We're bidding on the framework tender of the municipal composting works. They fill 25 kg bags, stack them by hand and can't find people for it. I want a four-axis palletizing robot arm, about 100 a year. It has to carry 110 kg, gripper included, at 2.4 m, do 400 picks an hour over two shifts, and swing through at least 300°. The load must stay level within half a degree. Each robot comes with a floor stand and a removable test weight close to the full payload, because the tender wants a loaded acceptance run at every site.

The halls have damp compost dust; machines get wiped down, not hosed. The stand may take 2.1 by 2.1 m, on a concrete slab 200 mm thick. Without its stand the robot must stay under 1,100 kg for the sites' forklifts. Supply is 400 V three-phase and 6 bar air from outside the robot. Their grippers bolt to an ISO 9409-1-125-6-M10 face and need air, 24 V and signals at the wrist. If an axis runs past its limit at full speed, we can lose a cheap part but not the robot. A local fitter must be able to change a motor with hand tools without cutting wires, and to free one joint at a time when the drives are off, never by accident.

The tender goes largely on price, so building one, with stand and weight, should cost us no more than 30,000 dollars. We build packing machines: we can't cut or grind gears, and 100 a year won't pay for dies.

**Design reasoning**

## What the picks ask of the joints

The payload weighs 110 × 9.81 = 1,080 N. 400 picks an hour leave 9 s each: down, up, swing, down, up and swing back, with about 1 s for gripping and releasing. Bags need turning about a vertical axis but never tilting, so four driven axes are enough.

## Heavy drives stay at the shoulder

The simple layout puts the elbow's motor and reducer on the elbow. Together they weigh about 66 kg, and 945 mm out they add 66 × 9.81 × 0.945 = 610 N m to the shoulder. The shoulder would also carry the payload at its full 1.92 m, or 2,080 N m.

I put both drives on the shoulder line instead, one in each cheek of the turntable. The far one turns the lower arm. The near one turns a 425 mm crank, whose push rod moves the upper arm's tail. The payload then loads the shoulder by only 1,080 × 0.945 = 1,020 N m. No spring or counterweight is needed, which helps the mass.

The arms are 945 and 1,025 mm long. Opened to 155°, they span √(945² + 1,025² + 2 × 945 × 1,025 × cos 25°) = 1,923 mm. With 260 mm from waist to shoulder and 220 mm from wrist to flange, reach is 2,403 mm.

## A flange that cannot tip

A fifth motor could hold the wrist level, but the payload alone asks 1,080 × 0.22 = 238 N m of it, more than the flange's own drive is rated for. It would also add a drive, a cable and cost. Two more parallelograms do the job: turntable ear, lower link, bell crank, upper link and wrist horn.

The bell crank and the bowed lower link are of ductile iron, because their bending tips the flange. The straight upper link mostly pulls and pushes, so aluminium A356 serves and saves mass. All six link pivots use the same 22206 spherical roller bearing.

## Torque and speed

We can't make gears, so all reducers are bought, the waist's with its spur gears. The three main motors are alike: 4.5 kW, 22 N m, 3,500 rpm at most. One spare covers three axes.

| Axis | Speed | Motor speed | Rated / peak |
|---|---|---|---|
| Waist, 138:1 | 145°/s | 3,350 rpm | 2,400 / 7,000 N m |
| Shoulder, 171:1 | 110°/s | 3,135 rpm | 3,130 / 7,800 N m |
| Elbow, 171:1 | 120°/s | 3,420 rpm | 3,130 / 7,800 N m |
| Flange, 57:1 | 400°/s | 3,800 rpm | 220 / 650 N m |

The shoulder holds at most 2,850 N m and the elbow 1,670. Reaching full speed in a quarter of a second adds 2,000 and 1,630. Each of their brakes holds 35 × 171 = 5,985 N m.

The waist comes closest to its peak. At full reach it turns about 1,320 kg m², and full speed in 0.5 s takes 6,700 N m. Two such swings every 9 s would overheat it. At 3,500 N m a 95° swing takes 1.6 s, and the root mean square is 3,500 × √(3.2 / 9) = 2,090 N m, inside the rating. The six moves then take 1.1 + 1.0 + 1.6 + 1.1 + 1.0 + 1.6 = 7.4 s, or 8.4 s with gripping.

## Sharing the tilt between two reducers

Lifting and swinging together at full reach tilts the shoulder by about 10,000 N m, and one reducer is rated for 7,000. A larger reducer would break up the common pair. Instead, a 40 mm journal in the lower arm's foot runs in a spherical roller bearing in the crank, so the near reducer takes a share. By estimate the far one keeps 6,500 N m.

The crank is held by six M16 bolts on an 88 mm radius: 6 × 120 kN × 0.15 × 0.088 m = 9,500 N m by friction, against the peak of 7,800. Three dowels stand by in case it slips.

## Castings, plate and bar

Base, turntable, arms, crank, rod and wrist are sand castings in ductile iron, milled on their seats. Patterns suit 100 a year and dies don't. Weldments would need many plates and much welding for the same hollows and bosses, so the price aim decides for castings. They need draft, rounded junctions and 3 to 4 mm of stock on most machined faces. The lower arm has 12 mm walls and the upper arm 9 mm, both hollow for the lines.

Shafts, pivot pins and sleeves are turned and ground from 42CrMo4. Brackets and the connector box are laser-cut sheet.

## Ten lines through a turning waist

The waist turns ±165°. A cable chain round the outside would collect compost, so nine cables and the air hose rise through a 63 mm tube in the hollow reducer. They fill 39% of the 58 mm grommets and turn freely there. The entry frame in the box grips them below; clips on pillars and a clamp in the lower arm grip them above. The shortest run that surely twists is about 0.51 m: 165 / 0.51 = 323°/m, against cables rated for 360. The air hose, rated for 180, twists over about 1.3 m, or 127°/m.

## Running past the limits

Shoulder and elbow meet polyurethane buffers half a degree past each limit, and two more guard the angle between the arms. The shoulder's are squeezed by an estimated 7.5°, and metal meets after 8.5°. The stretched arms' buffer has least in hand, 4.9 of 5.4°; if metal meets in a full-speed run, it needs a harder grade.

The brief lets a cheap part go, so the waist has no buffer. A mild steel pin under the turntable meets a lug on the base, and yields at about 13 kN m on the waist, nearly twice the drive's peak. It is then replaced.

## Standing on a thin slab

Bolted straight to the concrete, the base would hold on a radius of 396 mm. A welded stand, of 12 mm plate under a 25 mm top, moves eight M16 bonded anchors out to 1.02 m, which cuts their load about 2.6 times. They go 125 mm into the slab. The test weight is a steel bar on its own flange, 104 kg in all.

## Assembly and service

The stand comes first, then base, waist reducer, turntable and waist motor. The lower arm drops between the cheeks onto its reducer. The crank comes in from behind and hangs on its journal before its own reducer goes on. Motors follow, so that the brakes hold the joints, then upper arm, push rod, wrist, links and harness.

Under each motor's cap the two cables end in keyed plugs, so no wire is cut. The brake leaves with its motor, and a prop can slip. So a 16 mm shoulder screw goes through each cheek and locks the lower arm at 36° and the crank at 0°. On a radius of 194 mm the 2,850 and 1,670 N m they hold become 14.7 and 8.6 kN, which shear the screws with 73 and 43 MPa; an 8 mm pin, enough to zero the axes, would see 292. A drive started against its screw by mistake gives 200 MPa at its peak, and 200 + 73 = 273 if it pushes the way the load does. Bending governs: with 3 mm of gap and half the 16 mm in the lug, the held load gives 14,700 × 11 / 402 = 402 MPa, and grade 12.9 yields at about 1,080. A mistaken start could reach 1,500, so a lockout must block the drives while a screw is off its park; it isn't in the model yet. Both screws are parked on the near cheek. If a motor can't bring its arm to the hole, the arm hangs from a forklift while its brake is freed. At the shoulder line the oil stands 60 mm above the motors' shafts, so there it is drained too. On the box, an axis button frees its brake only while a second button is held. Both lie in a guard and need the 24 V service supply.

## Check against the brief

- **110 kg at 2.4 m:** reach met, 2,403 mm. Holding torques are within ratings; the tilt is to be tested. A 0.04 mm error between the two reducers' axes shifts it by about 1,000 N m, which would put the far one over its rating. Its 65% share is only an estimate, so the controller allows for 75% and limits lifting and swinging together to a tilt of (7,000 − 1,000) / 0.75 = 8,000 N m, which may slow such moves.
- **400 picks an hour:** about 430 worked out, with the waist's inertia at full reach; to be tested.
- **Two shifts:** to be tested. The harness's life is the main doubt: 400 × 16 = 6,400 twists a day and back. The life of reducers and bearings has to be worked out.
- **300° swing:** met, 330°.
- **Level within 0.5°:** estimated at 0.17° under load; to be tested.
- **Under 1,100 kg:** met on paper. The pieces add up to about 990 kg, which is also the catalogue figure. Weigh the first one.
- **Stand and slab:** size met, 1,844 by 1,784 mm over the lugs. Such anchors need 125 + 2 × 18 = 161 mm of slab, and have 200. Anchor pull is to be tested, once its load in a run onto the stops is worked out.
- **Test weight:** met, 104 of 110 kg.
- **Gripper face, air, 24 V and signals:** met, with six M10 on 125 mm, a 19-pole socket with 24 V 2 A, and a 10 bar air line for the 6 bar supply.
- **400 V supply:** motors and power socket suit it, but the cabinet with the drives is still to be designed.
- **Damp dust:** seals, gaskets and an IP54 cable entry are fitted; to be tested.
- **Overrun:** missed at the flange, which has no stop, so a runaway would wind up the gripper's hoses. Before release it needs a stop that trails along for part of the way, as the flange turns ±300°; its strength has to be worked out. To be tested on the other three axes. The waist loses its pin each time, and that pin passes the waist's oil coupling by only about 1.4 mm, so a shorter coupling has to be fitted.
- **Motor change and brake release:** met, with the arm locked by its two screws, the oil drained where needed and service power on. An arm whose motor is dead away from its hole needs a forklift first. The screws' lockout is still open.
- **30,000 dollars:** not costed. Castings, reducers and motors have to be quoted before the bid. Bought gears, like motors, sand castings and the passive wrist serve it.

design.py (build123d, millimetres) builds the pieces and their assembly, and ends with product, the parts list, where each made piece names the folder of its shop programs. Its other words: bodies: what moves as one, the first standing still; joins: how the copies of a body hold; joints: a tree, each at 0 in the pose drawn; loops: pins that close a linkage; couples: gears, screws, belts and cables; cables: drawn only; order: each copy with the way it comes from, and how far; show: about six seconds of the product at work; stands: false if it is held, hung or bolted down; mounted: what a wall, door or bench holds; carries: the load of its use; yearly: how many are made in a year; spec: the ratings, loads, sizes and flows of such a product; drives: what moves each axis; tools: tool points with their payload; unit: two parts of one bought reducer or screw. Part 1 of 5:

FILE: design.py
"""Four-axis parallel-link palletizing robot, 110 kg at 2.4 m, on its test platform."""

from collections import namedtuple
from functools import cache
from math import acos, atan2, cos, degrees, radians, sin, tan, tau

from build123d import *


# Arm pieces are built with x and y in the plane of the arm and z along the pivots, +z toward the levelling links.
# A seat is a spot-faced, stepped bore: its mouth, the way it opens, the faced diameter, and (diameter, depth) steps.
Seat = namedtuple("Seat", "at way face steps")
# A group of holes: mouths, the way they open, diameter and depth; "blind" or "through" if tapped, "reamed" or "bored" if they take a pin; a counterbore (diameter, depth).
Holes = namedtuple("Holes", "points way d depth tapped sunk pitch", defaults=(None, None, None))
Motor = namedtuple("Motor", "side flat flange body length spigot circle screw shaft reach front rear")
Reducer = namedtuple("Reducer", "flange spigot race output case collar plate bearing disc cranks posts pinion play pilot")
Taper = namedtuple("Taper", "bore outside width cone cup roller rollers angle lean apex middle")
# A lug with two buffers: the direction of its middle, the angle from there to each buffer's face, a buffer's height, and the cheek that it passes.
StopLug = namedtuple("StopLug", "bearing spread high side")
PX, NX, PY, NY, PZ, NZ = (1, 0, 0), (-1, 0, 0), (0, 1, 0), (0, -1, 0), (0, 0, 1), (0, 0, -1)


def polar(r, angle, x=0, y=0):
    return x + r * cos(radians(angle)), y + r * sin(radians(angle))


def circle(r, count, start=0, x=0, y=0):
    return [polar(r, start + 360 * k / count, x, y) for k in range(count)]


def level(points, z):
    return [(x, y, z) for x, y in points]


def upright(points, height):
    """Points of a plan view, in an arm piece's coordinates."""
    return [(x, height, -y) for x, y in points]


# ---- Axes and pose
SHOULDER_OUT, SHOULDER_UP = 260, 742.5
LOWER_ARM, UPPER_ARM, CRANK = 945, 1025, 425
FLANGE_OUT, FLANGE_DOWN = 220, 251.5
EAR, HORN = (-283, 136), (223, 198)  # short sides of the two levelling parallelograms
WAIST_ANGLE, SHOULDER_ANGLE, ELBOW_ANGLE, FLANGE_ANGLE = -5, -4.2, 30, 19
WAIST_RANGE, SHOULDER_RANGE, ELBOW_RANGE, FLANGE_RANGE = (-165, 165), (-40, 85), (-20, 120), (-300, 300)
STRETCHED = 155  # the widest angle between the arms; they fold to 25
WAIST_RATIO, ARM_RATIO, FLANGE_RATIO = 34.61, 171, 57

# ---- Shop sizes
DRAFT, STOCK, LEAD = 2, 4, 0.8  # casting draft, machining stock, lead-in chamfer
COARSE = {3: 0.5, 4: 0.7, 5: 0.8, 6: 1, 8: 1.25, 10: 1.5, 12: 1.75, 16: 2, 20: 2.5, 24: 3}
CLEAR = {3: 3.4, 4: 4.5, 5: 5.5, 6: 6.6, 8: 9, 10: 11, 12: 13.5, 16: 17.5, 24: 26}
HEADS = {3: (5.5, 2.5), 4: (7, 3), 5: (8.5, 4), 6: (10, 5), 8: (13, 6), 10: (16, 8), 12: (18, 10), 16: (24, 14), 24: (36, 19)}  # ISO 4762: head, key
FINE = 1.5  # pitch of lock nuts, plugs and glands
DRILL_POINT = {"reamed": 0.3, "bored": 0.18}  # its length under a pin's hole, in diameters
TOOLING = 7  # holes by which castings are screwed to the machine's plate
PRESS, SNUG, SLIP, PUSH = 0.04, 0.02, 0.04, 0.01  # pressed pins; tight bearing rings; spigots; ground seats on which rings and sleeves slide
GAUGE = 8  # fine-bored holes for the pin by which the waist is zeroed

# ---- Platform
PLATFORM = (1600, 1540, 145)
PLATE, DECK_INSET = 12, 6
CROSS_WALLS = (-278, 0, 278)
LUG, LUG_X, LUG_Y, ANCHOR_OUT = (140, 122), 560, 505, 88
GUSSET_HIGH, GUSSET_SPAN = 112, 118
ADAPTER_PLATE, ADAPTER_CORNER, ADAPTER_THICK = (840, 820), 62, 25
JACK_HOLES = Holes(level(circle(368, 4), ADAPTER_THICK), PZ, 20, ADAPTER_THICK)
PLATE_SEAT, BASE_PIN = (190, 76, 1), (16, 32)  # four seats are milled after welding, and two of them take a dowel
MOUNT = PLATFORM[2] + ADAPTER_THICK - PLATE_SEAT[2]

# ---- Base; heights from the mounting face
SKIRT_R, SKIRT_LOW, DRUM_TOP, NECK_R, NECK_TOP = 340, 10, 164, 235, 236
FOOT_OUT, FOOT_SIDE, FOOT_TOP, FOOT_BACK = 368, 124, 40, 322
SOLE = (392, 166, 60)  # the machined pad under a foot: from the axis, length, width
BASE_REAR, BLOCK_HALF, BLOCK_TOP = -385, 218, 190
QUARTERS = [(1, 1), (-1, 1), (-1, -1), (1, -1)]
BASE_BOLTS = Holes([(i * x, j * y, FOOT_TOP) for i, j in QUARTERS for x, y in ((315, 240), (240, 315))], PZ, CLEAR[24], FOOT_TOP, sunk=(46, 2))
FOOT_HOLES = Holes([(i * x, j * y, FOOT_TOP) for i, j in QUARTERS for x, y in ((338, 330), (298, 335))], PZ, 12, FOOT_TOP - SKIRT_LOW)
WAIST_SEAT = Seat((0, 0, NECK_TOP), PZ, 2 * NECK_R + 6, [(400, 42)])
WAIST_CASE_HOLES = Holes(level(circle(219, 18, 14), NECK_TOP), PZ, 12, 26, "blind")
BASE_PINS = Holes(level(circle(SOLE[0], 2, 45), 0), NZ, BASE_PIN[0], 19, "bored")
BASE_DRAIN = Holes([(0, SKIRT_R - 1, 60)], PY, 20, 20, "through", pitch=FINE)

# ---- Bought drives
MAIN_MOTOR = Motor(180, 37, 17, 165, 217, 114.3, 200, 12, 32, 76, (40, 80, 18), (25, 52, 15))
WRIST_MOTOR = Motor(114, 24, 12, 140, 186, 95, 130, 8, 19, 28, (20, 42, 12), (15, 32, 9))
ARM_REDUCER = Reducer(162.5, 142, 132, 122, (10, 120), (88, 110), 26, 18, 16, 62, 88, 12, SLIP, SLIP)  # size 320E
WAIST_REDUCER = Reducer(233, 200, 188, 175, (10, 164), (10, 62), 36, 22, 18, 112, 118, 49, 0.2, 0.06)  # hollow
WRIST_REDUCER = Reducer(85, 68, 62, 54, (4, 63), (30, 55), 16, 8, 7, 28, 36, 7, SLIP, SLIP)
MODULE, PINION_TEETH, WHEEL_TEETH, GEAR_LOW, GEAR_WIDE = 2, 30, 120, 334, 30  # waist spur stage
KEYS = {32: (10, 8, 5, 28), 19: (6, 6, 3.5, 18)}  # DIN 6885: width, height, depth in the shaft, length
OUTPUT_PILOT, OUTPUT_RING = (80, 7), circle(112, 24, 7.5)  # the arm reducers' output face
OUTPUT_BOLTS = [polar(ARM_REDUCER.posts, 60 + 120 * k + a) for k in range(3) for a in (-12, 12)]
OUTPUT_PINS, OUTPUT_PIN, OUTPUT_O_RING = circle(84, 3), (20, 36), 200

# ---- Turntable; heights from the mounting face
TABLE_LOW, TABLE_SEAT, TABLE_TOP, MOTOR_SEAT, TABLE_R, STEP_R = 292, 298, 402, 412, 243, 197
CHEEK_IN, CHEEK_OUT, SHELF_IN, BOSS_OUT, BOSS_R = 140, 180, 100, 199.5, 178
OUTPUT_FACE, ADAPTER_FACE = 90, 200
SHOULDER = (SHOULDER_OUT, SHOULDER_UP)
EAR_AT = (SHOULDER_OUT + EAR[0], SHOULDER_UP + EAR[1])
LIFT_EYE, LIFT_D = (436, 858), 38
MOTOR_BEARING = 115  # direction of the waist motor from the axis
MOTOR_AT = polar(MODULE * (PINION_TEETH + WHEEL_TEETH) / 2, MOTOR_BEARING)
STOP_OUT, STOP_FACE, STOP_LONG = 290, 322, 106
STOP_SHANK, STOP_BOSS = (50, 88), 440
RING_R, RING_SCREWS = 152, 16
RING = circle(RING_R, RING_SCREWS, 180 / RING_SCREWS)
ROOM_TOP, TUBE_D, TUBE_BORE, TUBE_LONG = 374, 75, 63, 284  # the gear room's roof, and the cable tube through it
# Place and diameter in the tube: power and resolver cable of each motor, user cable, air hose
HARNESS = [(*polar(22, a), d) for a, d in ((80, 13), (120, 9), (0, 13), (40, 9), (-40, 13), (-80, 9), (160, 10), (200, 8), (240, 12))] + [(0, 0, 16)]
GROMMET_BORE, GROMMET_DEEP, GROMMET_SQUEEZE, GROMMET_BELL = 58, 20, 1, (84, 12, 10)  # the upper grommet's mouth: diameter, height, radius

# ---- Link pivots: spherical roller bearing 22206; z from the bearing's middle
LINK_BEARING, LINK_COLLAR, LINK_SHANK = (30, 62, 20), 40, 50
EYE_R, EYE_HALF, CARRIER, NUT_SEAT, PIN_END, SHANK_LONG = 46, 21, 24.5, 21.5, 29, 40
# A levelling pin is shrunk in up to its flange, H7/t6 in iron. A dog-point screw in its groove keeps it from leaving
SHRINK, PIN_GROOVE, DOG_SCREW = 0.05, (44, 7.2), (10, 20, 7, 5)  # groove: diameter, width; ISO 4028: thread, length, the point's diameter and length
PIN_SEAT = [(LINK_SHANK, SHANK_LONG + 1)]
# Every eye has a thrust washer sunk in each side, with play to a flange or cap that is clamped on the pin with the bearing.
# The eye can tilt 13 mrad, which is more than its pin does under load and less than half of what bearing and seals allow
THRUST_WASHER, WASHER_RECESS, THRUST_PLAY = (52, 78, 2), (78.2, 1.5), 0.5
WASHER_FLOOR = EYE_HALF - WASHER_RECESS[1]
THRUST_FACE = WASHER_FLOOR + THRUST_WASHER[2] + THRUST_PLAY
CAP_D, CAP_TOP = 80, 35
CIRCLIP = (65, 2, 2.15)  # DIN 472 for a 62 bore: groove diameter, thickness, groove width
LOWER_LINK_Z, UPPER_LINK_Z, ROD_Z = 239, 139, 25
FORK_IN, FORK_OUT, FORK_SHANK = 26, 56, 42
LINK_BOW, LINK_HALF = 70, 22
EYE_BORE = LINK_BEARING[1] - SNUG
ROD_TOOLING = Holes([(x, 0, 12) for x in (90, 130, LOWER_ARM - 130, LOWER_ARM - 90)], PZ, TOOLING, 24)
EYE_LUG_OUT, EYE_LUG_R, EYE_LUG_LEAN, EYE_LUG_LOW, EYE_LUG_TOP = 53, 8, 15, -9, 3  # a lug behind each eye of the lower link, which carries no load, takes a tooling screw
EYE_LUGS = [(0, 90 + EYE_LUG_LEAN), (LOWER_ARM, 90 - EYE_LUG_LEAN)]
LINK_TOOLING = Holes(level([polar(EYE_LUG_OUT, bearing, x) for x, bearing in EYE_LUGS], EYE_LUG_TOP), PZ, TOOLING, EYE_LUG_TOP - EYE_LUG_LOW)


def dog_hole(seat, bearing):
    """The tapped hole through a boss, over the groove of its pin"""
    x, y, z = Vector(seat.at) - Vector(seat.way) * SHANK_LONG / 2
    return Holes([(*polar(EYE_R, bearing, x, y), z)], (*polar(1, bearing), 0), DOG_SCREW[0], EYE_R - LINK_SHANK / 2, "through")


TABLE_PILOT = Seat((0, TABLE_LOW, 0), NY, 2 * TABLE_R + 8, [(2 * WAIST_REDUCER.output, TABLE_SEAT - TABLE_LOW)])
TUBE_SEAT = Seat((0, MOTOR_SEAT, 0), PY, 104, [(TUBE_D + 1, 44)])
WAIST_MOTOR_SEAT = Seat(*upright([MOTOR_AT], MOTOR_SEAT), PY, 244, [(MAIN_MOTOR.spigot, 44)])
WAIST_MOTOR_HOLES = Holes(upright(circle(MAIN_MOTOR.circle / 2, 4, MOTOR_BEARING + 45, *MOTOR_AT), MOTOR_SEAT), PY, 12, 22, "blind")
TABLE_PATTERN = [polar(152, a) for a in (-49, -27, -9, 9, 27, 80, 150, 165, 180, 195, 210, 225)]
TABLE_HOLES = Holes(upright(TABLE_PATTERN, MOTOR_SEAT), PY, CLEAR[16], MOTOR_SEAT - TABLE_SEAT, sunk=(26, 38))
CASE_SEAT, CASE_FIXINGS = OUTPUT_FACE + ARM_REDUCER.collar[0], circle(RING_R, 4)  # four screws hold a reducer until its adapter is on
CHEEK_SEATS = [Seat((*SHOULDER, s * BOSS_OUT), (0, 0, s), 2 * BOSS_R + 6, [(326, BOSS_OUT - CASE_SEAT), (2 * ARM_REDUCER.spigot, 61)]) for s in (1, -1)]
CHEEK_HOLES = [Holes([(x + SHOULDER_OUT, y + SHOULDER_UP, s * CASE_SEAT) for x, y in RING], (0, 0, s), 12, 25, "blind") for s in (1, -1)]
CASE_HOLES = [Holes([(x + SHOULDER_OUT, y + SHOULDER_UP, s * CASE_SEAT) for x, y in CASE_FIXINGS], (0, 0, s), 8, 15, "blind") for s in (1, -1)]
LIFT_SEATS = [Seat((*LIFT_EYE, s * CHEEK_OUT), (0, 0, s), 0, [(LIFT_D, 42)]) for s in (1, -1)]
EAR_SEAT = Seat((*EAR_AT, LOWER_LINK_Z - CARRIER), PZ, 104, PIN_SEAT)
EAR_DOG = dog_hole(EAR_SEAT, 160)
WAIST_FILL = Holes(upright([polar(88, 215)], MOTOR_SEAT - 7), PY, 12, 31, "through", pitch=FINE)
WAIST_LEVEL = Holes(upright([polar(STEP_R, 172.5)], 366), *upright([polar(1, 172.5)], 0), 12, 14, "blind", pitch=FINE)  # the oil stands at the top of the spur stage
LEVEL_WAY = Holes(WAIST_LEVEL.points, WAIST_LEVEL.way, 8, 70)
STOP_SEAT = Seat((STOP_OUT, STOP_FACE, 0), NY, 78, [STOP_SHANK])
STOP_HOLE = Holes([(STOP_OUT, STOP_BOSS, 0)], PY, CLEAR[12], STOP_BOSS - STOP_FACE - STOP_SHANK[1], sunk=(26, 4))
# Each main motor's two leads are clipped to a pillar: one on the waist motor's bed, and one before each cheek's window
PILLAR, PILLAR_AT, PILLAR_SPOT, BED_PILLAR = (10, 80, 10), (190, 60), (16, 7), 104  # across flats, length, stud; place; spot face; from the waist motor's axis
PILLAR_BEARINGS = (MOTOR_BEARING + 90, -45, 45)  # from each pair of leads to its pillar
PILLAR_HOLES = [Holes(upright([polar(BED_PILLAR, MOTOR_BEARING - 90, *MOTOR_AT)], MOTOR_SEAT), PY, 6, PILLAR[2] + 2, "blind"),
                Holes(upright([(PILLAR_AT[0], s * PILLAR_AT[1]) for s in (1, -1)], MOTOR_SEAT), PY, 6, PILLAR_SPOT[1] + PILLAR[2] + 2, "blind", PILLAR_SPOT)]
PILLAR_THREAD = Holes([(0, 0, PILLAR[1])], PZ, 6, 12, "blind")
WAIST_GAUGE = polar(303, 17)
TABLE_GAUGE, BASE_GAUGE = Holes(upright([WAIST_GAUGE], 378), NY, GAUGE, 50, "bored"), Holes(level([WAIST_GAUGE], 168), PZ, GAUGE, 11, "bored")
TABLE_TOOLING = [Holes([(345, 426, s * 81) for s in (1, -1)], PY, TOOLING, 48), Holes([(-206, 350, 30), (-190, 350, 80)], PY, TOOLING, 30)]
CHEEK_TOOLING = [Holes(level([(362, 515), (42, 560), (20, 790)][:count], s * CHEEK_OUT), (0, 0, s), TOOLING, CHEEK_OUT - CHEEK_IN) for s, count in ((1, 3), (-1, 1))]

# ---- Motor adapter; z from its face on the reducer
ADAPTER_FLANGE, DOME_R, DOME_TOP, PAD_HALF, PAD_TOP, SEGMENT = 22, 137, 92, 92, 145, 4
ADAPTER_PILOT = Seat((0, 0, 0), NZ, 2 * BOSS_R + 6, [(2 * ARM_REDUCER.spigot, 11)])
ADAPTER_SEAT = Seat((0, 0, PAD_TOP), PZ, 250, [(MAIN_MOTOR.spigot, 22)])
ADAPTER_HOLES = Holes(level(RING, ADAPTER_FLANGE), PZ, CLEAR[12], ADAPTER_FLANGE)
MOTOR_HOLES = Holes(level(circle(MAIN_MOTOR.circle / 2, 4, 45), PAD_TOP), PZ, 12, 22, "blind")
OIL_HOLES = Holes(level([polar(111, 82), polar(117, 270)], DOME_TOP), PZ, 16, 19, "through", (24, 2), FINE)
ADAPTER_LEVEL = Holes([(PAD_HALF, 60, 107)], PX, 12, 14, "blind", pitch=FINE)
ADAPTER_OIL_WAY = Holes(ADAPTER_LEVEL.points, PX, 8, 56)
SEGMENT_WIDE, SEGMENT_SWEEP, RING_FACE = 26, 76, (138.5, 182)

# ---- Lower arm; x forward, y along it
CROWN, ARM_WALL, ARM_NEAR, ARM_FAR, PRONG_OUT = 8, 12, 85, -86, 140
FORK_NEAR, FORK_FAR, ELBOW_NEAR, ELBOW_FAR = 97, -47, 148, -98
FOOT_R, FOOT_FACE, FOOT_PLATE = 153, -56, -47
FOOT_BLEND = 40  # the box's walls run out into the foot in this radius
RIB_TOP, RIB_ROOT = 30, 14  # two ribs carry the box's walls on to the middle of the foot, under the crank
FOOT_PILOT = Seat((0, 0, -OUTPUT_FACE), NZ, 2 * FOOT_R + 6, [OUTPUT_PILOT])
FOOT_SCREWS = Holes(level([p for k, p in enumerate(OUTPUT_RING) if k not in (3, 7)], -40), PZ, CLEAR[10], OUTPUT_FACE - 40, sunk=(18, 28))  # none under the ribs
ELBOW_SEATS = [Seat((0, LOWER_ARM, ELBOW_NEAR), PZ, 132, [(62, 53)]), Seat((0, LOWER_ARM, ELBOW_FAR), NZ, 132, [(95, 27), (60, 53)])]
CLAMP, CLAMP_BORE, CLAMP_SPAN, CLAMP_AXIS = (57, 30, 48), 32, 40, 21  # DIN 3015 block clamp, group 4
ARM_LINES = [(8.5, -3.5, 10), (1, -10, 8), (-9, -3.5, 12), (0, 7.5, 16)]  # place in a clamp and diameter: wrist power, resolver, user cable, air hose
LOWER_CLAMP = (24, 535, 0)
LOWER_CLAMP_HOLES = Holes([(LOWER_CLAMP[0] + s * CLAMP_SPAN / 2, LOWER_CLAMP[1], ARM_FAR) for s in (1, -1)], NZ, CLEAR[6], -ARM_FAR, sunk=(12, 78))
LOWER_TOOLING = Holes(level([(56, 464), (12, 646)], ARM_FAR), NZ, TOOLING, ARM_WALL + 1)
ARM_BACK = -57

# ---- End stops: polyurethane buffers, each met just past a limit of the controller, and squeezed by a full-speed run before metal meets metal
#   stop                hardness   volume    work with gravity   squeeze             metal meets after
#   arms stretched      80 Shore   196 cm3   900 J               38 mm, 4.9 degrees  5.4 degrees
#   arms folded         80 Shore   180 cm3   800 J               30 mm, 4.9 degrees  5.7 degrees
#   shoulder, each end  95 Shore   150 cm3   1060 J              23 mm, 7.5 degrees  8.5 degrees
#   elbow, each end     95 Shore    70 cm3   610 J               10 mm, 3.3 degrees  4.4 degrees
OVERRUN, STOP_ROOM, BACKING = 0.5, 5.5, 4  # degrees past a limit to the buffer, and that the arms have free; the steel plate under a block
# Two buffers stand on the lower arm's back: the crank's fork meets the block, and a toe on the upper arm's tail the round one
BUFFER_SEAT, BUFFER, BUFFER_AT = -63, (63, 63), (506, -32)
FOLD_AT, FOLD_BUFFER, FOLD_FACE = (341, 22), (84, 98), ((-37, 51), (36, 57))  # the block's middle, its length and width, and its face's two edges
BUFFER_HOLE = Holes([(BUFFER_SEAT, *BUFFER_AT)], NX, 10, 15, "blind")
FOLD_SCREWS = [(s * 22, 0) for s in (1, -1)]  # they lie between the fork's prongs
FOLD_HOLES = Holes([(BUFFER_SEAT, FOLD_AT[0] + y, FOLD_AT[1]) for y, _ in FOLD_SCREWS], NX, 6, 11, "blind")
TOE_SQUARE, TOE_FACE, TOE_LONG = 157, 51, 84  # the arms' angle at which the toe lies flat on its buffer; its face and its end, from the rod's pin
LINK_RELIEF = (47, 18, 60)  # the near prong is cut back to this radius between these directions, where the upper link comes by
# The lower arm and the crank each have a lug beside their cheek, whose two buffers meet blocks on that cheek
SHOULDER_LUG, CRANK_LUG = StopLug(83, 28, 60, -1), StopLug(190, 20, 30, 1)
STOP_R, STOP_Z, STOP_PAD, LUG_END = 179, 116, (66, 44), 137  # a buffer's middle from the axis and from the arms' plane, its length and width
STOP_SCREWS = [(s * 17, 0) for s in (1, -1)]
# A shoulder screw through the cheek into each lug zeroes that joint, and locks it while its motor is off. Both screws are parked on the near cheek
GAUGE_R, SHOULDER_GAUGE = 194, 36  # the shoulder's angle when the screw enters its lug; the other axes are zeroed at 0
LOCK_SCREW = (16, 60, 12, 18, 24, 10)  # ISO 7379: diameter and length of the shoulder, of the thread and of the head
LOCK_HOLE = (12, 36, "blind", (16, 16))  # the shoulder meets its floor before the head meets the cheek, so the lug isn't pulled aside
LOCK_PARK = Holes(level([(64, 600), (100, 600)], CHEEK_OUT), PZ, 12, 20, "blind", (17, 1))
LUG_GAUGE = Holes(level([polar(GAUGE_R, SHOULDER_LUG.bearing)], -LUG_END), NZ, *LOCK_HOLE)


def lug_seats(lug):
    """Where a lug's two buffers stand, on its drafted flanks."""
    return [Rot(0, 0, lug.bearing + s * lug.spread) * Pos(STOP_R, 0, lug.side * STOP_Z) * Rot(s * (lug.side * DRAFT - 90), 0, 0) * Pos(0, 0, -lug.high) for s in (-1, 1)]


def lug_holes(lug):
    return [Holes([tuple((seat * Pos(*p)).position) for p in STOP_SCREWS], tuple(Plane(seat).z_dir), 6, 11, "blind") for seat in lug_seats(lug)]


# ---- Crank and upper arm; x along the upper arm
# A journal in the lower arm's foot runs in a spherical roller bearing 22208 in the crank, whose outer ring floats. So both reducers, each rated for 7000 N m of tilt,
# share the 10000 of a lift and swing at full reach: by their stiffness the journal takes 17 kN, and leaves the far one 6500.
# The controller limits such moves to 8000: if the far one takes 75% of it, and an error between the axes adds 1000, it is just at its 7000
CRANK_R, CRANK_IN = 128, 52
ROOT_TOP, ROOT_BLEND, LUG_FILLET = OUTPUT_FACE - 2, 40, 5  # the crank's root is as thick as its disc, and is blended into the rim and the lug
CRANK_BEARING, CRANK_SEAL, JOURNAL_BOSS, JOURNAL_DEEP, JOURNAL_HEAD = (40, 80, 23), (50, 68, 8), (42, 28), 60, 66  # the boss's radius and face
CRANK_HUB = (54, JOURNAL_BOSS[1] + 1)  # the boss backs it while the reducer goes on
JOURNAL_SEAT = Seat((0, 0, JOURNAL_BOSS[1]), PZ, 2 * JOURNAL_BOSS[0] + 4, [(CRANK_BEARING[0], JOURNAL_DEEP)])
JOURNAL_THREAD = Holes([(0, 0, JOURNAL_BOSS[1] - JOURNAL_DEEP)], PZ, 12, 23, "blind")
CRANK_SEAL_SEAT = Seat((0, 0, CRANK_HUB[1]), NZ, 2 * CRANK_HUB[0] + 4, [(CRANK_SEAL[1] - SNUG, 12)])
CRANK_SEAT = Seat((0, 0, OUTPUT_FACE), PZ, 2 * CRANK_R + 6, [(OUTPUT_PILOT[0], OUTPUT_FACE - JOURNAL_HEAD + CRANK_BEARING[2] + 1), (CRANK_SEAL_SEAT.steps[0][0], OUTPUT_FACE - CRANK_HUB[1] + 4)])
# Six bolts at 120 kN hold 9500 N m by friction, against a peak of 7800. The pilot alone centres the crank:
# its three stepped dowels are pressed into it, H7/s6, enter the reducer with play, and bear only if the joint slips
DOWEL_PLAY = 0.25
CRANK_HOLES = Holes(level(OUTPUT_BOLTS, OUTPUT_FACE), PZ, 16, 27, "blind")
CRANK_PINS = Holes(level(OUTPUT_PINS, OUTPUT_FACE), PZ, OUTPUT_PIN[0], 20, "bored")
CRANK_GAUGE = Holes(level([polar(GAUGE_R, CRANK_LUG.bearing)], LUG_END), PZ, *LOCK_HOLE)
LUG_FACE = Seat((*polar(STOP_R, CRANK_LUG.bearing), LUG_END), PZ, 120, [])
FOOT_BOLTS = Holes([(-x, y, -OUTPUT_FACE) for x, y in OUTPUT_BOLTS], NZ, 16, CRANK_HOLES.depth, "blind")  # the same pattern in the lower arm
CRANK_TOOLING = Holes(level([(-238, -14), (-238, -64)], 77) + level([(-156, -86), (-122, -100)], ROOT_TOP), PZ, TOOLING, 70)
FORK_SEATS = [Seat((-CRANK, 0, ROD_Z + FORK_OUT), PZ, 70, [(LINK_COLLAR, 34)]), Seat((-CRANK, 0, ROD_Z - FORK_OUT), NZ, 70, [(FORK_SHANK, 34)])]
BEAM_HALF, BOX_HALF, BOX_WALL, HUB_HALF, WRIST_HUB, TIP_R = 52, 45, 9, 68, 71, 50
BOX_ROWS = [(-250, 28, 62), (-190, 28, 118), (-120, 28, 162), (-40, 28, 184), (70, 28, 189), (250, 28, 181), (420, 23, 166), (600, 6, 142), (800, -14, 106), (930, -28, 77), (1030, -38, 44)]  # x, bottom, top
ROOM_ROWS = [(-205, 54, 92), (-150, 50, 134), (-90, 58, 163), (-30, 76, 176), (60, 70, 180), (150, 44, 177), (250, 37, 172), (420, 32, 157), (600, 15, 133), (800, -5, 97), (880, -13, 79), (962, -22, 58)]
WINDOWS = [(103, 104, 182, -1.5), (632, 60, 122, -5), (886, 25, 120, -7)]  # x, y, length, lean
WINDOW_HIGH = 42
UPPER_CLAMPS = [(243, 97), (724, 50)]
CLAMP_RECESS = (18, 5)  # so deep that the screws' heads stand no higher than the wrist's hub, as the horn passes over the front pair
UPPER_CLAMP_HOLES = Holes([(x, y + s * CLAMP_SPAN / 2, ROD_Z + BOX_HALF) for x, y in UPPER_CLAMPS for s in (1, -1)], PZ, TOOLING, 2 * BOX_HALF, sunk=CLAMP_RECESS)
ELBOW_BEARING = Taper(50, 90, 21.75, 20, 17, 9.4, 20, 16, 14.12, -128, 143.5)  # 30210
PIVOT_BEARING = Taper(40, 68, 19, 19, 14.5, 6.6, 22, 13.86, 12.36, -114.3, 126.2)  # 32008
SEAL_ROOM = 12
HUB_SEATS = [Seat((0, 0, ROD_Z + s * HUB_HALF), (0, 0, s), 130, [(ELBOW_BEARING.outside - SNUG, SEAL_ROOM + ELBOW_BEARING.width), (79, HUB_HALF + 1)]) for s in (1, -1)]
TIP_SEATS = [Seat((UPPER_ARM, 0, s * WRIST_HUB), (0, 0, s), 102, [(PIVOT_BEARING.outside - SNUG, SEAL_ROOM + PIVOT_BEARING.width), (60, WRIST_HUB + 1)]) for s in (1, -1)]

# ---- Bell crank
BELL_Z, BELL_HALF, BELL_IN, BELL_OUT, BELL_HUB_R, HORN_TOP = 198, 15, 156, 273, 57, 219
BELL_BACK = 171  # the legs are deeper toward the upper link, whose 7.4 kN bend them with about 50 MPa
BELL_SEATS = [Seat((0, 0, BELL_OUT), PZ, 120, [(95, 24), (PIVOT_BEARING.outside - SNUG, 48), (60, 70)]), Seat((0, 0, BELL_IN), NZ, 120, [(PIVOT_BEARING.outside - SNUG, SEAL_ROOM + PIVOT_BEARING.width), (60, 70)])]
BELL_PINS = [Seat((*EAR, LOWER_LINK_Z - CARRIER), PZ, 96, PIN_SEAT), Seat((*HORN, UPPER_LINK_Z + CARRIER), NZ, 96, PIN_SEAT)]
BELL_DOGS = [dog_hole(BELL_PINS[0], 160), dog_hole(BELL_PINS[1], 90)]
BELL_LUGS, LUG_WAY, LUG_THICK = [((0, 0), 70), (EAR, 57)], 195, 18  # two lugs behind hub and ear, which carry no load, take the tooling screws
BELL_TOOLING = Holes(level([polar(out, LUG_WAY, *boss) for boss, out in BELL_LUGS], BELL_Z), PZ, TOOLING, LUG_THICK)

# ---- Wrist; from the wrist pivot
SIDE_IN, SIDE_OUT, WRIST_BOSS = 74, 104, 118
WRIST_FLOOR, WRIST_UNDER, WRIST_R = -120, -160, 97
WRIST_SEATS = [Seat((0, 0, WRIST_BOSS), PZ, 110, [(72, 22), (52, 46)]), Seat((0, 0, -WRIST_BOSS), NZ, 110, [(72, 22), (50, 46)])]
HORN_SEAT = Seat((*HORN, UPPER_LINK_Z - CARRIER), PZ, 92, [(LINK_SHANK, SHANK_LONG + 2)])
HORN_DOG = dog_hole(HORN_SEAT, 120)
WRIST_MOTOR_SEAT = Seat((FLANGE_OUT, WRIST_FLOOR, 0), PY, 0, [(WRIST_MOTOR.spigot, 33)])
WRIST_REDUCER_SEAT = Seat((FLANGE_OUT, WRIST_UNDER, 0), NY, 2 * WRIST_R + 6, [(2 * WRIST_REDUCER.spigot, 9)])
WRIST_MOTOR_HOLES = Holes(upright(circle(WRIST_MOTOR.circle / 2, 4, 45, FLANGE_OUT), WRIST_FLOOR), PY, 8, 16, "blind")
WRIST_CASE_R = 78
WRIST_CASE_HOLES = Holes(upright(circle(WRIST_CASE_R, 8, 22.5, FLANGE_OUT), WRIST_UNDER), NY, 6, 13, "blind")
POST_OUT, POST_FACE, POST_PAD = 180, 107, (56, -116, 0)  # the post stands outside the far plate, where both arms pass it
POST_HOLES = Holes(level([(POST_OUT, -100), (POST_OUT, -16)], -POST_FACE), NZ, 10, 18, "blind")
WRIST_FILL = Holes([(FLANGE_OUT + WRIST_R, -141, 0)], PX, 12, 14, "blind", pitch=FINE)
WRIST_OIL_WAY = Holes(WRIST_FILL.points, PX, 8, 51)
MARK_BEARING = 55  # two drilled marks stand in line when the flange is at 0
WRIST_MARK = Holes(upright([polar(WRIST_R, MARK_BEARING, FLANGE_OUT)], WRIST_UNDER + 7), *upright([polar(1, MARK_BEARING)], 0), 3, 2)
LUG_FRONT, BRACKET_THICK = 283, 4
BRACKET_HOLES = Holes([(LUG_FRONT, y, 89) for y in (106, 132)], PX, 6, 14, "blind")
SIDE_TOOLING = [Holes(level([(70, -56), (92, -14), (232, -84)], s * SIDE_OUT), (0, 0, s), TOOLING, SIDE_OUT - SIDE_IN) for s in (1, -1)]
FLOOR_TOOLING = Holes(upright([polar(86, a, FLANGE_OUT) for a in (-36, 36, 144, 216)], WRIST_FLOOR), PY, TOOLING, 38)
SOCKET_AT, AIR_AT = (74, 124), (33, 124)  # height and side of the user socket and the air outlet
# A rubber-lined clip holds each arm line on the wrist, between its slack loop and its end: the motor's two leads on the cross wall, user cable and hose on bosses of the near plate
CLIP_WIDE, CLIP_WALL, CLIP_TAIL, CLIP_FOOT = 15, 3, 19, 2  # DIN 3016
WALL_BACK, LEAD_CLIPS = 112, [(-56, -12), (-56, 12)]
CLIP_FACE, SIDE_CLIPS = 110, [(209, 26, -30), (187, -87, -10)]  # place and lean
WALL_CLIPS = [Pos(WALL_BACK, y) * Rot(0, s * DRAFT, 0) * Plane((0, 0, z), (0, 0, s), NX).location for s, (y, z) in zip((-1, 1), LEAD_CLIPS)]
WALL_CLIP_HOLES = [Holes([tuple((clip * Pos(CLIP_TAIL, 0)).position)], tuple(Plane(clip).z_dir), 6, 12, "blind") for clip in WALL_CLIPS]
SIDE_CLIP_HOLES = Holes(level([polar(CLIP_TAIL, 180 + lean, x, y) for x, y, lean in SIDE_CLIPS], CLIP_FACE), PZ, 6, 12, "blind")
BOOT_BEND = (30, 50)  # radius and angle of the boot behind the user socket
POST_WIDE, POST_DEEP, POST_LOW, POST_TOP, POST_THICK = 66, 34, -118, 510, 5
POST_ROWS = [y for _, y, _ in POST_HOLES.points] + [384, 443]
HEAD_BEHIND, POST_HEAD, HEAD_BORE = 49, (0, [(120, 5), (100, 19), (80, 59)]), 68
HOSE_ARM, HOSE_ARM_ANGLE = (306, 60, 6, 68), 68
OUTPUT_DOWN = -WRIST_UNDER + WRIST_REDUCER.collar[1]

# ---- Tool flange and test weight; z up from the tool face, ISO 9409-1-125-6-M10
TOOL_R, TOOL_HIGH, TOOL_RECESS, TOOL_CIRCLE = 80, 54, (80, 8), 125
TOOL_SEAT = FLANGE_DOWN - OUTPUT_DOWN
TOOL_HOLES = Holes(level(circle(TOOL_CIRCLE / 2, 6), 0), NZ, 10, 20, "blind")
TOOL_DOWEL = Holes(level([polar(TOOL_CIRCLE / 2, 90)], 0), NZ, 10, 13, "reamed")
HEAD_ROOM = (76, 18)
TOOL_FACE_SEAT = Seat((0, 0, 0), NZ, 0, [TOOL_RECESS, HEAD_ROOM])
HUB_SCREWS = Holes(level(circle(30, 8, 22.5), HEAD_ROOM[1]), NZ, CLEAR[8], TOOL_SEAT - HEAD_ROOM[1])
TOOL_PLUG = Holes([(0, -TOOL_R, 24)], NY, 16, 17, "blind", (26, 3), FINE)
TOOL_MARK = Holes(level([polar(TOOL_R, MARK_BEARING)], TOOL_HIGH - 6), (*polar(1, MARK_BEARING), 0), 3, 2)
WEIGHT_D, WEIGHT_LONG, WEIGHT_DOWN, WEIGHT_PLATE, NECK = 220, 330, 177, (160, 24), (80, 60)
WEIGHT_HOLES = Holes(level(circle(27, 3, 85), WEIGHT_LONG / 2), PZ, 8, 12, "blind")

# ---- Connector box, behind the base
SHEET, BOX_REAR, BOX_SIDE, BOX_KINK, BOX_LOW, BOX_TOP, LID_DROP = 2, -606, 242, -462, 14, 186, 22
GASKET, WALL_TOP, FRONT_HALF, FRONT_FLANGE = 3, BOX_TOP - 2, 174, 24  # the lid squeezes its foam gasket to 2
FRONT_SCREWS = [(BASE_REAR - 15, y) for y in (-90, 90)]
ENTRY, ENTRY_CUTOUT, ENTRY_SIDE = (147, 58, 17), (112, 38), 30  # the frame that grips the harness where it leaves the box
ENTRY_SCREWS = [(x, y) for x in (-65, 65) for y in (-16, 16)]
ENTRY_PLACES = [(22 * column, 9 * row) for column, row in ((-2, 1), (-2, -1), (0, 1), (-1, -1), (1, 1), (1, -1), (-1, 1), (0, -1), (2, -1), (2, 1))]
BOX_HOLES = Holes([(BASE_REAR, s * 188, z) for s in (1, -1) for z in (65, 135)], NX, 8, 14, "blind")
PANEL, PANEL_OPENING, PANEL_Z = (440, 126), (404, 88), 96
PANEL_SCREWS = [(105 * k, y) for k in range(-2, 3) for y in (-55, 55)]
PANEL_ROUNDS = [(180, 14), (140, -24), (100, 14)]  # signal, user and air
GUARD, GUARD_X, WELL, BUTTON_PITCH, BUTTON_ROW = (122, 84, 12), -142, 21, 25, 18  # the buttons lie 9 deep in a guard
PANEL_BUTTONS = [(GUARD_X + BUTTON_PITCH * (k - 1.5), BUTTON_ROW) for k in range(4)] + [(GUARD_X, -BUTTON_ROW)]  # one an axis, and one that enables them
GUARD_SCREWS = [(GUARD_X + s * 42, -BUTTON_ROW) for s in (1, -1)]
POWER_CUTOUT, POWER_SCREWS = (82, 35), [(x, y) for x in (-51.5, 51.5) for y in (-16, 16)]  # size 16B bulkhead housing
LID_SCREWS = [(y, BOX_TOP - 12) for y in (-200, 0, 200)]
BOARD, BOARD_AT, STANDOFF = (100, 70, 1.6), (-490, 130), 10  # brake release board
BOARD_HOLES = [(x, y) for x in (-45, 45) for y in (-30, 30)]
TERMINALS = {"J1": (-42, 0), "J2": (0, -27), "J3": (0, 27), "J4": (-30.5, 27)}  # supply, brakes, axis buttons, enabling button
EARTH_AT, LUG_REACH = (-555, -45), 16
UNIT, UNIT_AT, BATTERY, BATTERY_AT = (110, 90, 30), (-490, -130), (60, 36, 20), (-500, 0)
UNIT_HOLES = [(x + s * (size[0] / 2 + 6), y) for size, (x, y) in ((UNIT, UNIT_AT), (BATTERY, BATTERY_AT)) for s in (1, -1)]

# ---- Turned pieces: (diameter, z at which the step ends), after the z at which the first begins
RELIEF = 2.4  # thread relief, on the diameter
LINK_PIN = (-CARRIER - SHANK_LONG, [(LINK_SHANK + SHRINK, -CARRIER), (THRUST_WASHER[1], -THRUST_FACE), (LINK_COLLAR, -10), (30 - PUSH, 17), (30 - RELIEF, 21), (30, PIN_END)])
FORK_PIN = (-FORK_OUT - 6, [(52, -FORK_OUT), (FORK_SHANK + PRESS, -CARRIER), (30 - PUSH, 52), (30 - RELIEF, 56), (30, 66)])
THRUST_COLLAR = (LINK_BEARING[2] / 2, [(LINK_COLLAR, THRUST_FACE), (THRUST_WASHER[1], CARRIER)])
JOURNAL = (JOURNAL_BOSS[1] - JOURNAL_DEEP + 2, [(CRANK_BEARING[0] - PUSH, JOURNAL_HEAD), (50, JOURNAL_HEAD + 6)])
CRANK_DOWEL = (0, [(OUTPUT_PIN[0] + PRESS, CRANK_PINS.depth - 1), (OUTPUT_PIN[0] - DOWEL_PLAY, OUTPUT_PIN[1])])
# Inner rings and sleeves slide on by hand, and their lock nuts clamp them, so no pressing force passes the rollers
ELBOW_SHAFT = (-87, [(50, -71), (50 - RELIEF, -67), (50 - PUSH, 81), (60, FORK_NEAR), (62 + PRESS, ELBOW_NEAR), (74, 154), (50, 168), (40 - PUSH, 239), (40 - RELIEF, 243), (40, 258)])
WRIST_SHAFT = (-111, [(40, -96), (40 - RELIEF, -92), (40 - PUSH, 59), (50, SIDE_IN), (52 + PRESS, 96), (62, 104)])
SLEEVES = {"link": (30, 40, NUT_SEAT - 10), "fork": (30, 40, FORK_OUT + 0.5 - CARRIER), "elbow": (50, 60, 40.5), "wrist": (40, 50, 37.5),
           "journal": (CRANK_BEARING[0], CRANK_SEAL[0], JOURNAL_HEAD - CRANK_BEARING[2] - JOURNAL_BOSS[1])}  # bore, outside, length
LOCK_NUTS = {30: (45, 7), 40: (56, 12), 50: (70, 13)}  # outside, width: KM6, and two self-locking GUK nuts that set the taper rollers' preload


# ======== Modelling aids

UP = Plane((0, 0, 0), PX, PY).location  # a plan view, in an arm piece's coordinates
ON_FLOOR = (Align.CENTER, Align.CENTER, Align.MIN)
HANGING = (Align.CENTER, Align.CENTER, Align.MAX)


def corners(*points):
    """Corner points (x, y, radius), anticlockwise, as the circles that round them."""
    rounds = []
    for before, (x, y, r), after in zip(points[-1:] + points[:-1], points, points[1:] + points[:1]):
        here = Vector(x, y)
        a, b = (Vector(before[:2]) - here).normalized(), (Vector(after[:2]) - here).normalized()
        centre = here + (a + b).normalized() * (r / sin(acos(a.dot(b)) / 2))
        rounds.append((centre.X, centre.Y, r if b.cross(a).Z > 0 else -r))
    return rounds


def oblong(x0, x1, y0, y1, r):
    return corners((x0, y0, r), (x1, y0, r), (x1, y1, r), (x0, y1, r))


def slot(x, y, length, width, lean=0):
    return [(*polar((length - width) / 2, lean + a, x, y), width / 2) for a in (180, 0)]


def outline(rounds, inset=0, z=0):
    """The line that a belt takes anticlockwise round circles (x, y, radius); a negative radius is a hollow."""
    rounds = [(Vector(x, y, z), r - inset) for x, y, r in rounds]
    if len(rounds) == 1:
        return Wire.make_circle(rounds[0][1], Plane(rounds[0][0]))
    pairs = list(zip(rounds, rounds[1:] + rounds[:1]))
    leaves = [atan2((b - a).Y, (b - a).X) - acos((ra - rb) / (b - a).length) for (a, ra), (b, rb) in pairs]
    edges = []
    for k, ((a, ra), (b, rb)) in enumerate(pairs):
        start, end = leaves[k - 1], leaves[k]
        middle = start + ((end - start) % tau if ra > 0 else -((start - end) % tau)) / 2
        ways = [Vector(cos(t), sin(t)) for t in (start, middle, end)]
        edges += [Edge.make_three_point_arc(*[a + w * ra for w in ways]), Edge.make_line(a + ways[2] * ra, b + ways[2] * rb)]
    return Wire(edges)


def pad(rounds, z0, z1, edge=0, draft=DRAFT, inset=0):
    """A drafted extrusion from z0 to z1, with its far edge rounded."""
    solid = Solid.make_loft([outline(rounds, inset, z0), outline(rounds, inset + abs(z1 - z0) * tan(radians(draft)), z1)], ruled=True)
    return solid.fillet(edge, solid.edges().filter_by_position(Axis.Z, z1 - 0.01, z1 + 0.01)) if edge else solid


def slab(rounds, low, high, edge=0, parting=0, draft=DRAFT, inset=0):
    """An extrusion with draft both ways from the parting."""
    return pad(rounds, parting, high, edge, draft, inset) + pad(rounds, parting, low, edge, draft, inset)


def cored(x, y, d, low, high, parting=0):
    """A cast hole, narrowest at the parting."""
    return slab([(x, y, d / 2)], low, high, parting=parting, draft=-DRAFT)


def turned(*points):
    """A half section (r, z), or (r, z, corner radius), revolved about z."""
    with BuildPart() as body:
        with BuildSketch(Plane.XZ) as section:
            with BuildLine():
                Polyline(*[p[:2] for p in points], close=True)
            make_face()
            for r, z, radius in (p for p in points if len(p) == 3):
                fillet(section.vertices().sort_by_distance((r, z, 0))[0], radius)
        revolve(axis=Axis.Z)
    return body.part


def hoop(inner, outer, z0, z1):
    return turned((inner, z0), (outer, z0), (outer, z1), (inner, z1))

def shaft_profile(start, steps):
    """The half section of a stepped shaft, with a lead-in on every outside corner."""
    points, radii = [(0, start)], [0] + [d / 2 for d, _ in steps] + [0]
    for before, r, after, (_, end) in zip(radii, radii[1:], radii[2:], steps):
        points += [(r - LEAD, start), (r, start + LEAD)] if r - before > LEAD and abs(r - before - RELIEF / 2) > 0.05 else [(r, start)]
        points += [(r, end - LEAD), (r - LEAD, end)] if r - after > LEAD and abs(r - after - RELIEF / 2) > 0.05 else [(r, end)]
        start = end
    return points + [(0, start)]


def bored(*seats):
    """What facing and boring take away."""
    cutters = []
    for at, way, face, steps in seats:
        mouth = face / 2 or steps[0][0] / 2 + LEAD
        points, top = [(0, STOCK + 6), (mouth, STOCK + 6)] + [(mouth, 0)] * bool(face), 0
        for d, depth in steps:
            points += [(d / 2 + LEAD, -top), (d / 2, -top - LEAD), (d / 2, -depth)]
            top = depth
        cutters.append(Plane(at, z_dir=way).location * turned(*points, (0, -top)))
    return cutters


def mouths(holes):
    """The lead-ins of a group of pin holes."""
    return [Seat(p, holes.way, 0, [(holes.d, 5)]) for p in holes.points]


def drilled(*groups):
    """What drills, counterbores and taps take away; threads stand at their major diameter."""
    cutters = []
    for points, way, d, depth, tapped, sunk, pitch in groups:
        section = [(0, 1), (sunk[0] / 2, 1), (sunk[0] / 2, -sunk[1]), (d / 2, -sunk[1])] if sunk else [(0, 1), (d / 2, 1)]
        if tapped == "blind":
            pitch = pitch or COARSE[d]
            core, floor = (d - pitch) / 2, depth + 2 * pitch
            section += [(d / 2, -depth), (core, -depth), (core, -floor), (0, -floor - core * tan(radians(20)))]
        elif tapped in DRILL_POINT:
            section += [(d / 2, -depth), (0, -depth - DRILL_POINT[tapped] * d)]
        else:
            section += [(d / 2, -depth - 1), (0, -depth - 1)]
        cutter = turned(*section)
        cutters += [Plane(p, z_dir=way).location * cutter for p in points]
    return cutters


def bend_radius(thick):
    return thick if thick < 5 else 2 * thick


def folded(thick, *points):
    """The section of a strip that is bent along a middle line."""
    with BuildSketch() as section:
        with BuildLine():
            FilletPolyline(*points, radius=bend_radius(thick) + thick / 2)
        trace(line_width=thick)
    return section.sketch


# ======== Castings: each as it leaves the sand, then as machined

FOOT_TIP = FOOT_OUT * 2 ** 0.5
FOOT_PLAN = corners((250, -FOOT_SIDE, 20), (FOOT_TIP - FOOT_SIDE, -FOOT_SIDE, 14), (FOOT_TIP, 0, 28), (FOOT_TIP - FOOT_SIDE, FOOT_SIDE, 14), (250, FOOT_SIDE, 20))
OIL_NOTCH = corners((246, -66, 16), (400, -92, 16), (400, 92, 16), (246, 66, 16))


def base_foot():
    """A foot along +x: sole and the wedge that its gussets are left from."""
    with BuildPart() as foot:
        add(pad(FOOT_PLAN, SKIRT_LOW, DRUM_TOP, draft=1.5))
        with BuildSketch(Plane.XZ):
            add(Face(outline(corners((388, FOOT_TOP, 10), (560, FOOT_TOP, 5), (560, 200, 5), (200, 200, 5), (200, DRUM_TOP - 6, 5), (346, DRUM_TOP - 6, 12)))))
        extrude(amount=200, both=True, mode=Mode.SUBTRACT)
        fillet(foot.edges(Select.NEW), 4)
        add(pad(slot(SOLE[0], 0, *SOLE[1:], 90), SKIRT_LOW, -STOCK, 2))
    return foot.part


@cache
def base_skin():
    with BuildPart() as base:
        add(turned((0, SKIRT_LOW), (SKIRT_R, SKIRT_LOW), (SKIRT_R - 5, DRUM_TOP, 8), (NECK_R + 2, 176, 8), (NECK_R, NECK_TOP + STOCK), (0, NECK_TOP + STOCK)))
        add(pad(oblong(BASE_REAR - 12, -250, -BLOCK_HALF - 3, BLOCK_HALF + 3, 12), SKIRT_LOW, BLOCK_TOP, 5, 1.5))
        with PolarLocations(0, 4, 45):
            add(base_foot())
            fillet(base.edges(Select.NEW), 5)
        with Locations(*[Rot(0, 0, s * (22.5 + 15 * k)) for s in (1, -1) for k in range(9)]):  # radial ribs
            add(pad(corners((222, -13, 6), (318, -18, 6), (318, 18, 6), (222, 13, 6)), 155, 180, 3, 4))
            fillet(base.edges(Select.NEW), 3)
        add(pad(oblong(-342, -260, -27, 27, 10), 170, 240, 4))  # waist stop
        fillet(base.edges(Select.NEW), 4)
        with PolarLocations(0, 4, 45):  # bolt pockets, between the gussets
            add(pad(oblong(FOOT_BACK, 600, -FOOT_SIDE + 20, FOOT_SIDE - 20, 22), 200, FOOT_TOP, 8, 3), mode=Mode.SUBTRACT)
        add(pad(OIL_NOTCH, 200, 52, 8), mode=Mode.SUBTRACT)
    return base.part


@cache
def base_room():
    """Hollow, neck and cable tunnel"""
    with BuildPart() as room:
        add(turned((0, -20), (SKIRT_R - 16, -20), (SKIRT_R - 22, 148, 12), (204, 156, 10), (203, 192), (196, 198), (194, NECK_TOP + 40), (0, NECK_TOP + 40)))
        add(pad(oblong(BASE_REAR - 30, -230, -172, 172, 20), -20, 150, 12))
        add(pad(OIL_NOTCH, 200, 36, 14, inset=-16), mode=Mode.SUBTRACT)
        with PolarLocations(0, 4, 45):  # a rib and a backing behind each foot
            add(pad(oblong(212, 360, -12, 12, 10), 170, 40, 4), mode=Mode.SUBTRACT)
            add(pad(oblong(302, 380, -118, 118, 14), 200, SKIRT_LOW), mode=Mode.SUBTRACT)
    return room.part


def make_base():
    with BuildPart() as base:
        add(base_skin())
        add(base_room(), mode=Mode.SUBTRACT)
        with Locations((BASE_REAR, 0, 0)):  # the box's face
            Box(20, 3 * BLOCK_HALF, 3 * BLOCK_TOP, align=(Align.MAX, Align.CENTER, Align.CENTER), mode=Mode.SUBTRACT)
        add(bored(WAIST_SEAT, Seat((0, 0, 0), NZ, 2 * FOOT_TIP, [])), mode=Mode.SUBTRACT)
        add(drilled(BASE_BOLTS, FOOT_HOLES, WAIST_CASE_HOLES, BOX_HOLES, BASE_PINS, BASE_DRAIN, BASE_GAUGE), mode=Mode.SUBTRACT)
    return base.part


CHEEK_FRONT = ((380, 392, 10), (426, 630, 300), (482, 893, 36), (290, 929, 400))
NEAR_CHEEK = corners((16, 392, 10), *CHEEK_FRONT, (130, 937, 300), (-112, 937, 58), (16, 650, 150))
FAR_CHEEK = corners((70, 392, 10), *CHEEK_FRONT, (70, 929, 70))
SHELF = corners((140, 395, 10), (384, 395, 10), (432, 622, 12), (390, 660, 10), (335, 604, 90), (262, 588, 120), (140, 590, 10))
SHELF_POCKETS = [corners((328, 430, 14), (374, 430, 14), (396, 536, 14), (328, 536, 14)), corners((330, 566, 9), (402, 566, 12), (413, 618, 12), (391, 637, 12))]
ZERO_MARK = [corners((322, 905, 4), (342, 901, 4), (345, 934, 4), (326, 938, 4)), corners((348, 900, 4), (368, 897, 4), (370, 930, 4), (351, 933, 4))]  # a pad with a sighting notch
CHEEK_WINDOW, NEAR_POCKET = slot(236, 471, 170, 68), oblong(156, 312, 430, 566, 16)
CHEEK_PAD = corners((384, 440, 3), (398, 440, 3), (419, 549, 3), (405, 549, 3))
FAR_WINDOW = slot(215, 478, 96, 60)
# The far cheek carries the whole arm: its shelf frames the window, and runs on up its back as a buttress
FAR_SHELF = corners((72, 395, 10), (384, 395, 10), (432, 622, 12), (390, 660, 10), (335, 604, 90), (262, 588, 120), (190, 590, 100), (104, 670, 60), (99, 822, 8), (72, 822, 8))
FAR_SWELL, SWELL_OUT = corners((78, 392, 12), (340, 392, 30), (350, 640, 30), (78, 700, 12)), BOSS_OUT - 3
BUTTRESS_POCKETS = [[(120, 446, 14), (126, 585, 16)], [(182, 550, 12), (292, 546, 14)], [(280, 438, 12)]]
CHEEK_GAUGES = [Holes([(SHOULDER_OUT + x, SHOULDER_UP + y, s * CHEEK_OUT)], (0, 0, s), LOCK_SCREW[0], CHEEK_OUT - CHEEK_IN + 2, "bored")
                for s, (x, y) in ((1, CRANK_GAUGE.points[0][:2]), (-1, polar(GAUGE_R, SHOULDER_LUG.bearing - SHOULDER_GAUGE)))]


def stop_blocks(lug, limits):
    """The two blocks on a cheek that a lug's buffers meet"""
    inner, outer = STOP_R - STOP_PAD[0] / 2, STOP_R + STOP_PAD[0] / 2
    face, blocks = (CHEEK_IN + 10 - STOP_Z) * tan(radians(DRAFT)), []
    for s, limit in zip((1, -1), limits):
        plan = corners(*[(inner, -s * face, 4), (outer + 4, -s * face, 5), (outer - 24, s * 40, 8), (inner, s * 40, 8)][::s])
        blocks.append(Pos(*SHOULDER) * Rot(0, 0, lug.bearing - limit + s * (lug.spread + OVERRUN)) * pad(plan, lug.side * (CHEEK_IN + 10), lug.side * (STOP_Z - STOP_PAD[1] / 2), 1))
    return blocks


def table_hollows():
    """The gear room, the groove under the rim and the stop pin's socket"""
    return [UP * turned((0, 280), (132, 280), (129, ROOM_TOP, 8), (33, ROOM_TOP), (32, 420), (0, 420)), UP * turned((188, 280), (226, 280), (224, 320, 10), (190, 326, 10)),
            UP * Pos(STOP_OUT, 0) * turned((0, 280), (22, 280), (20, 406, 5), (0, 406))]
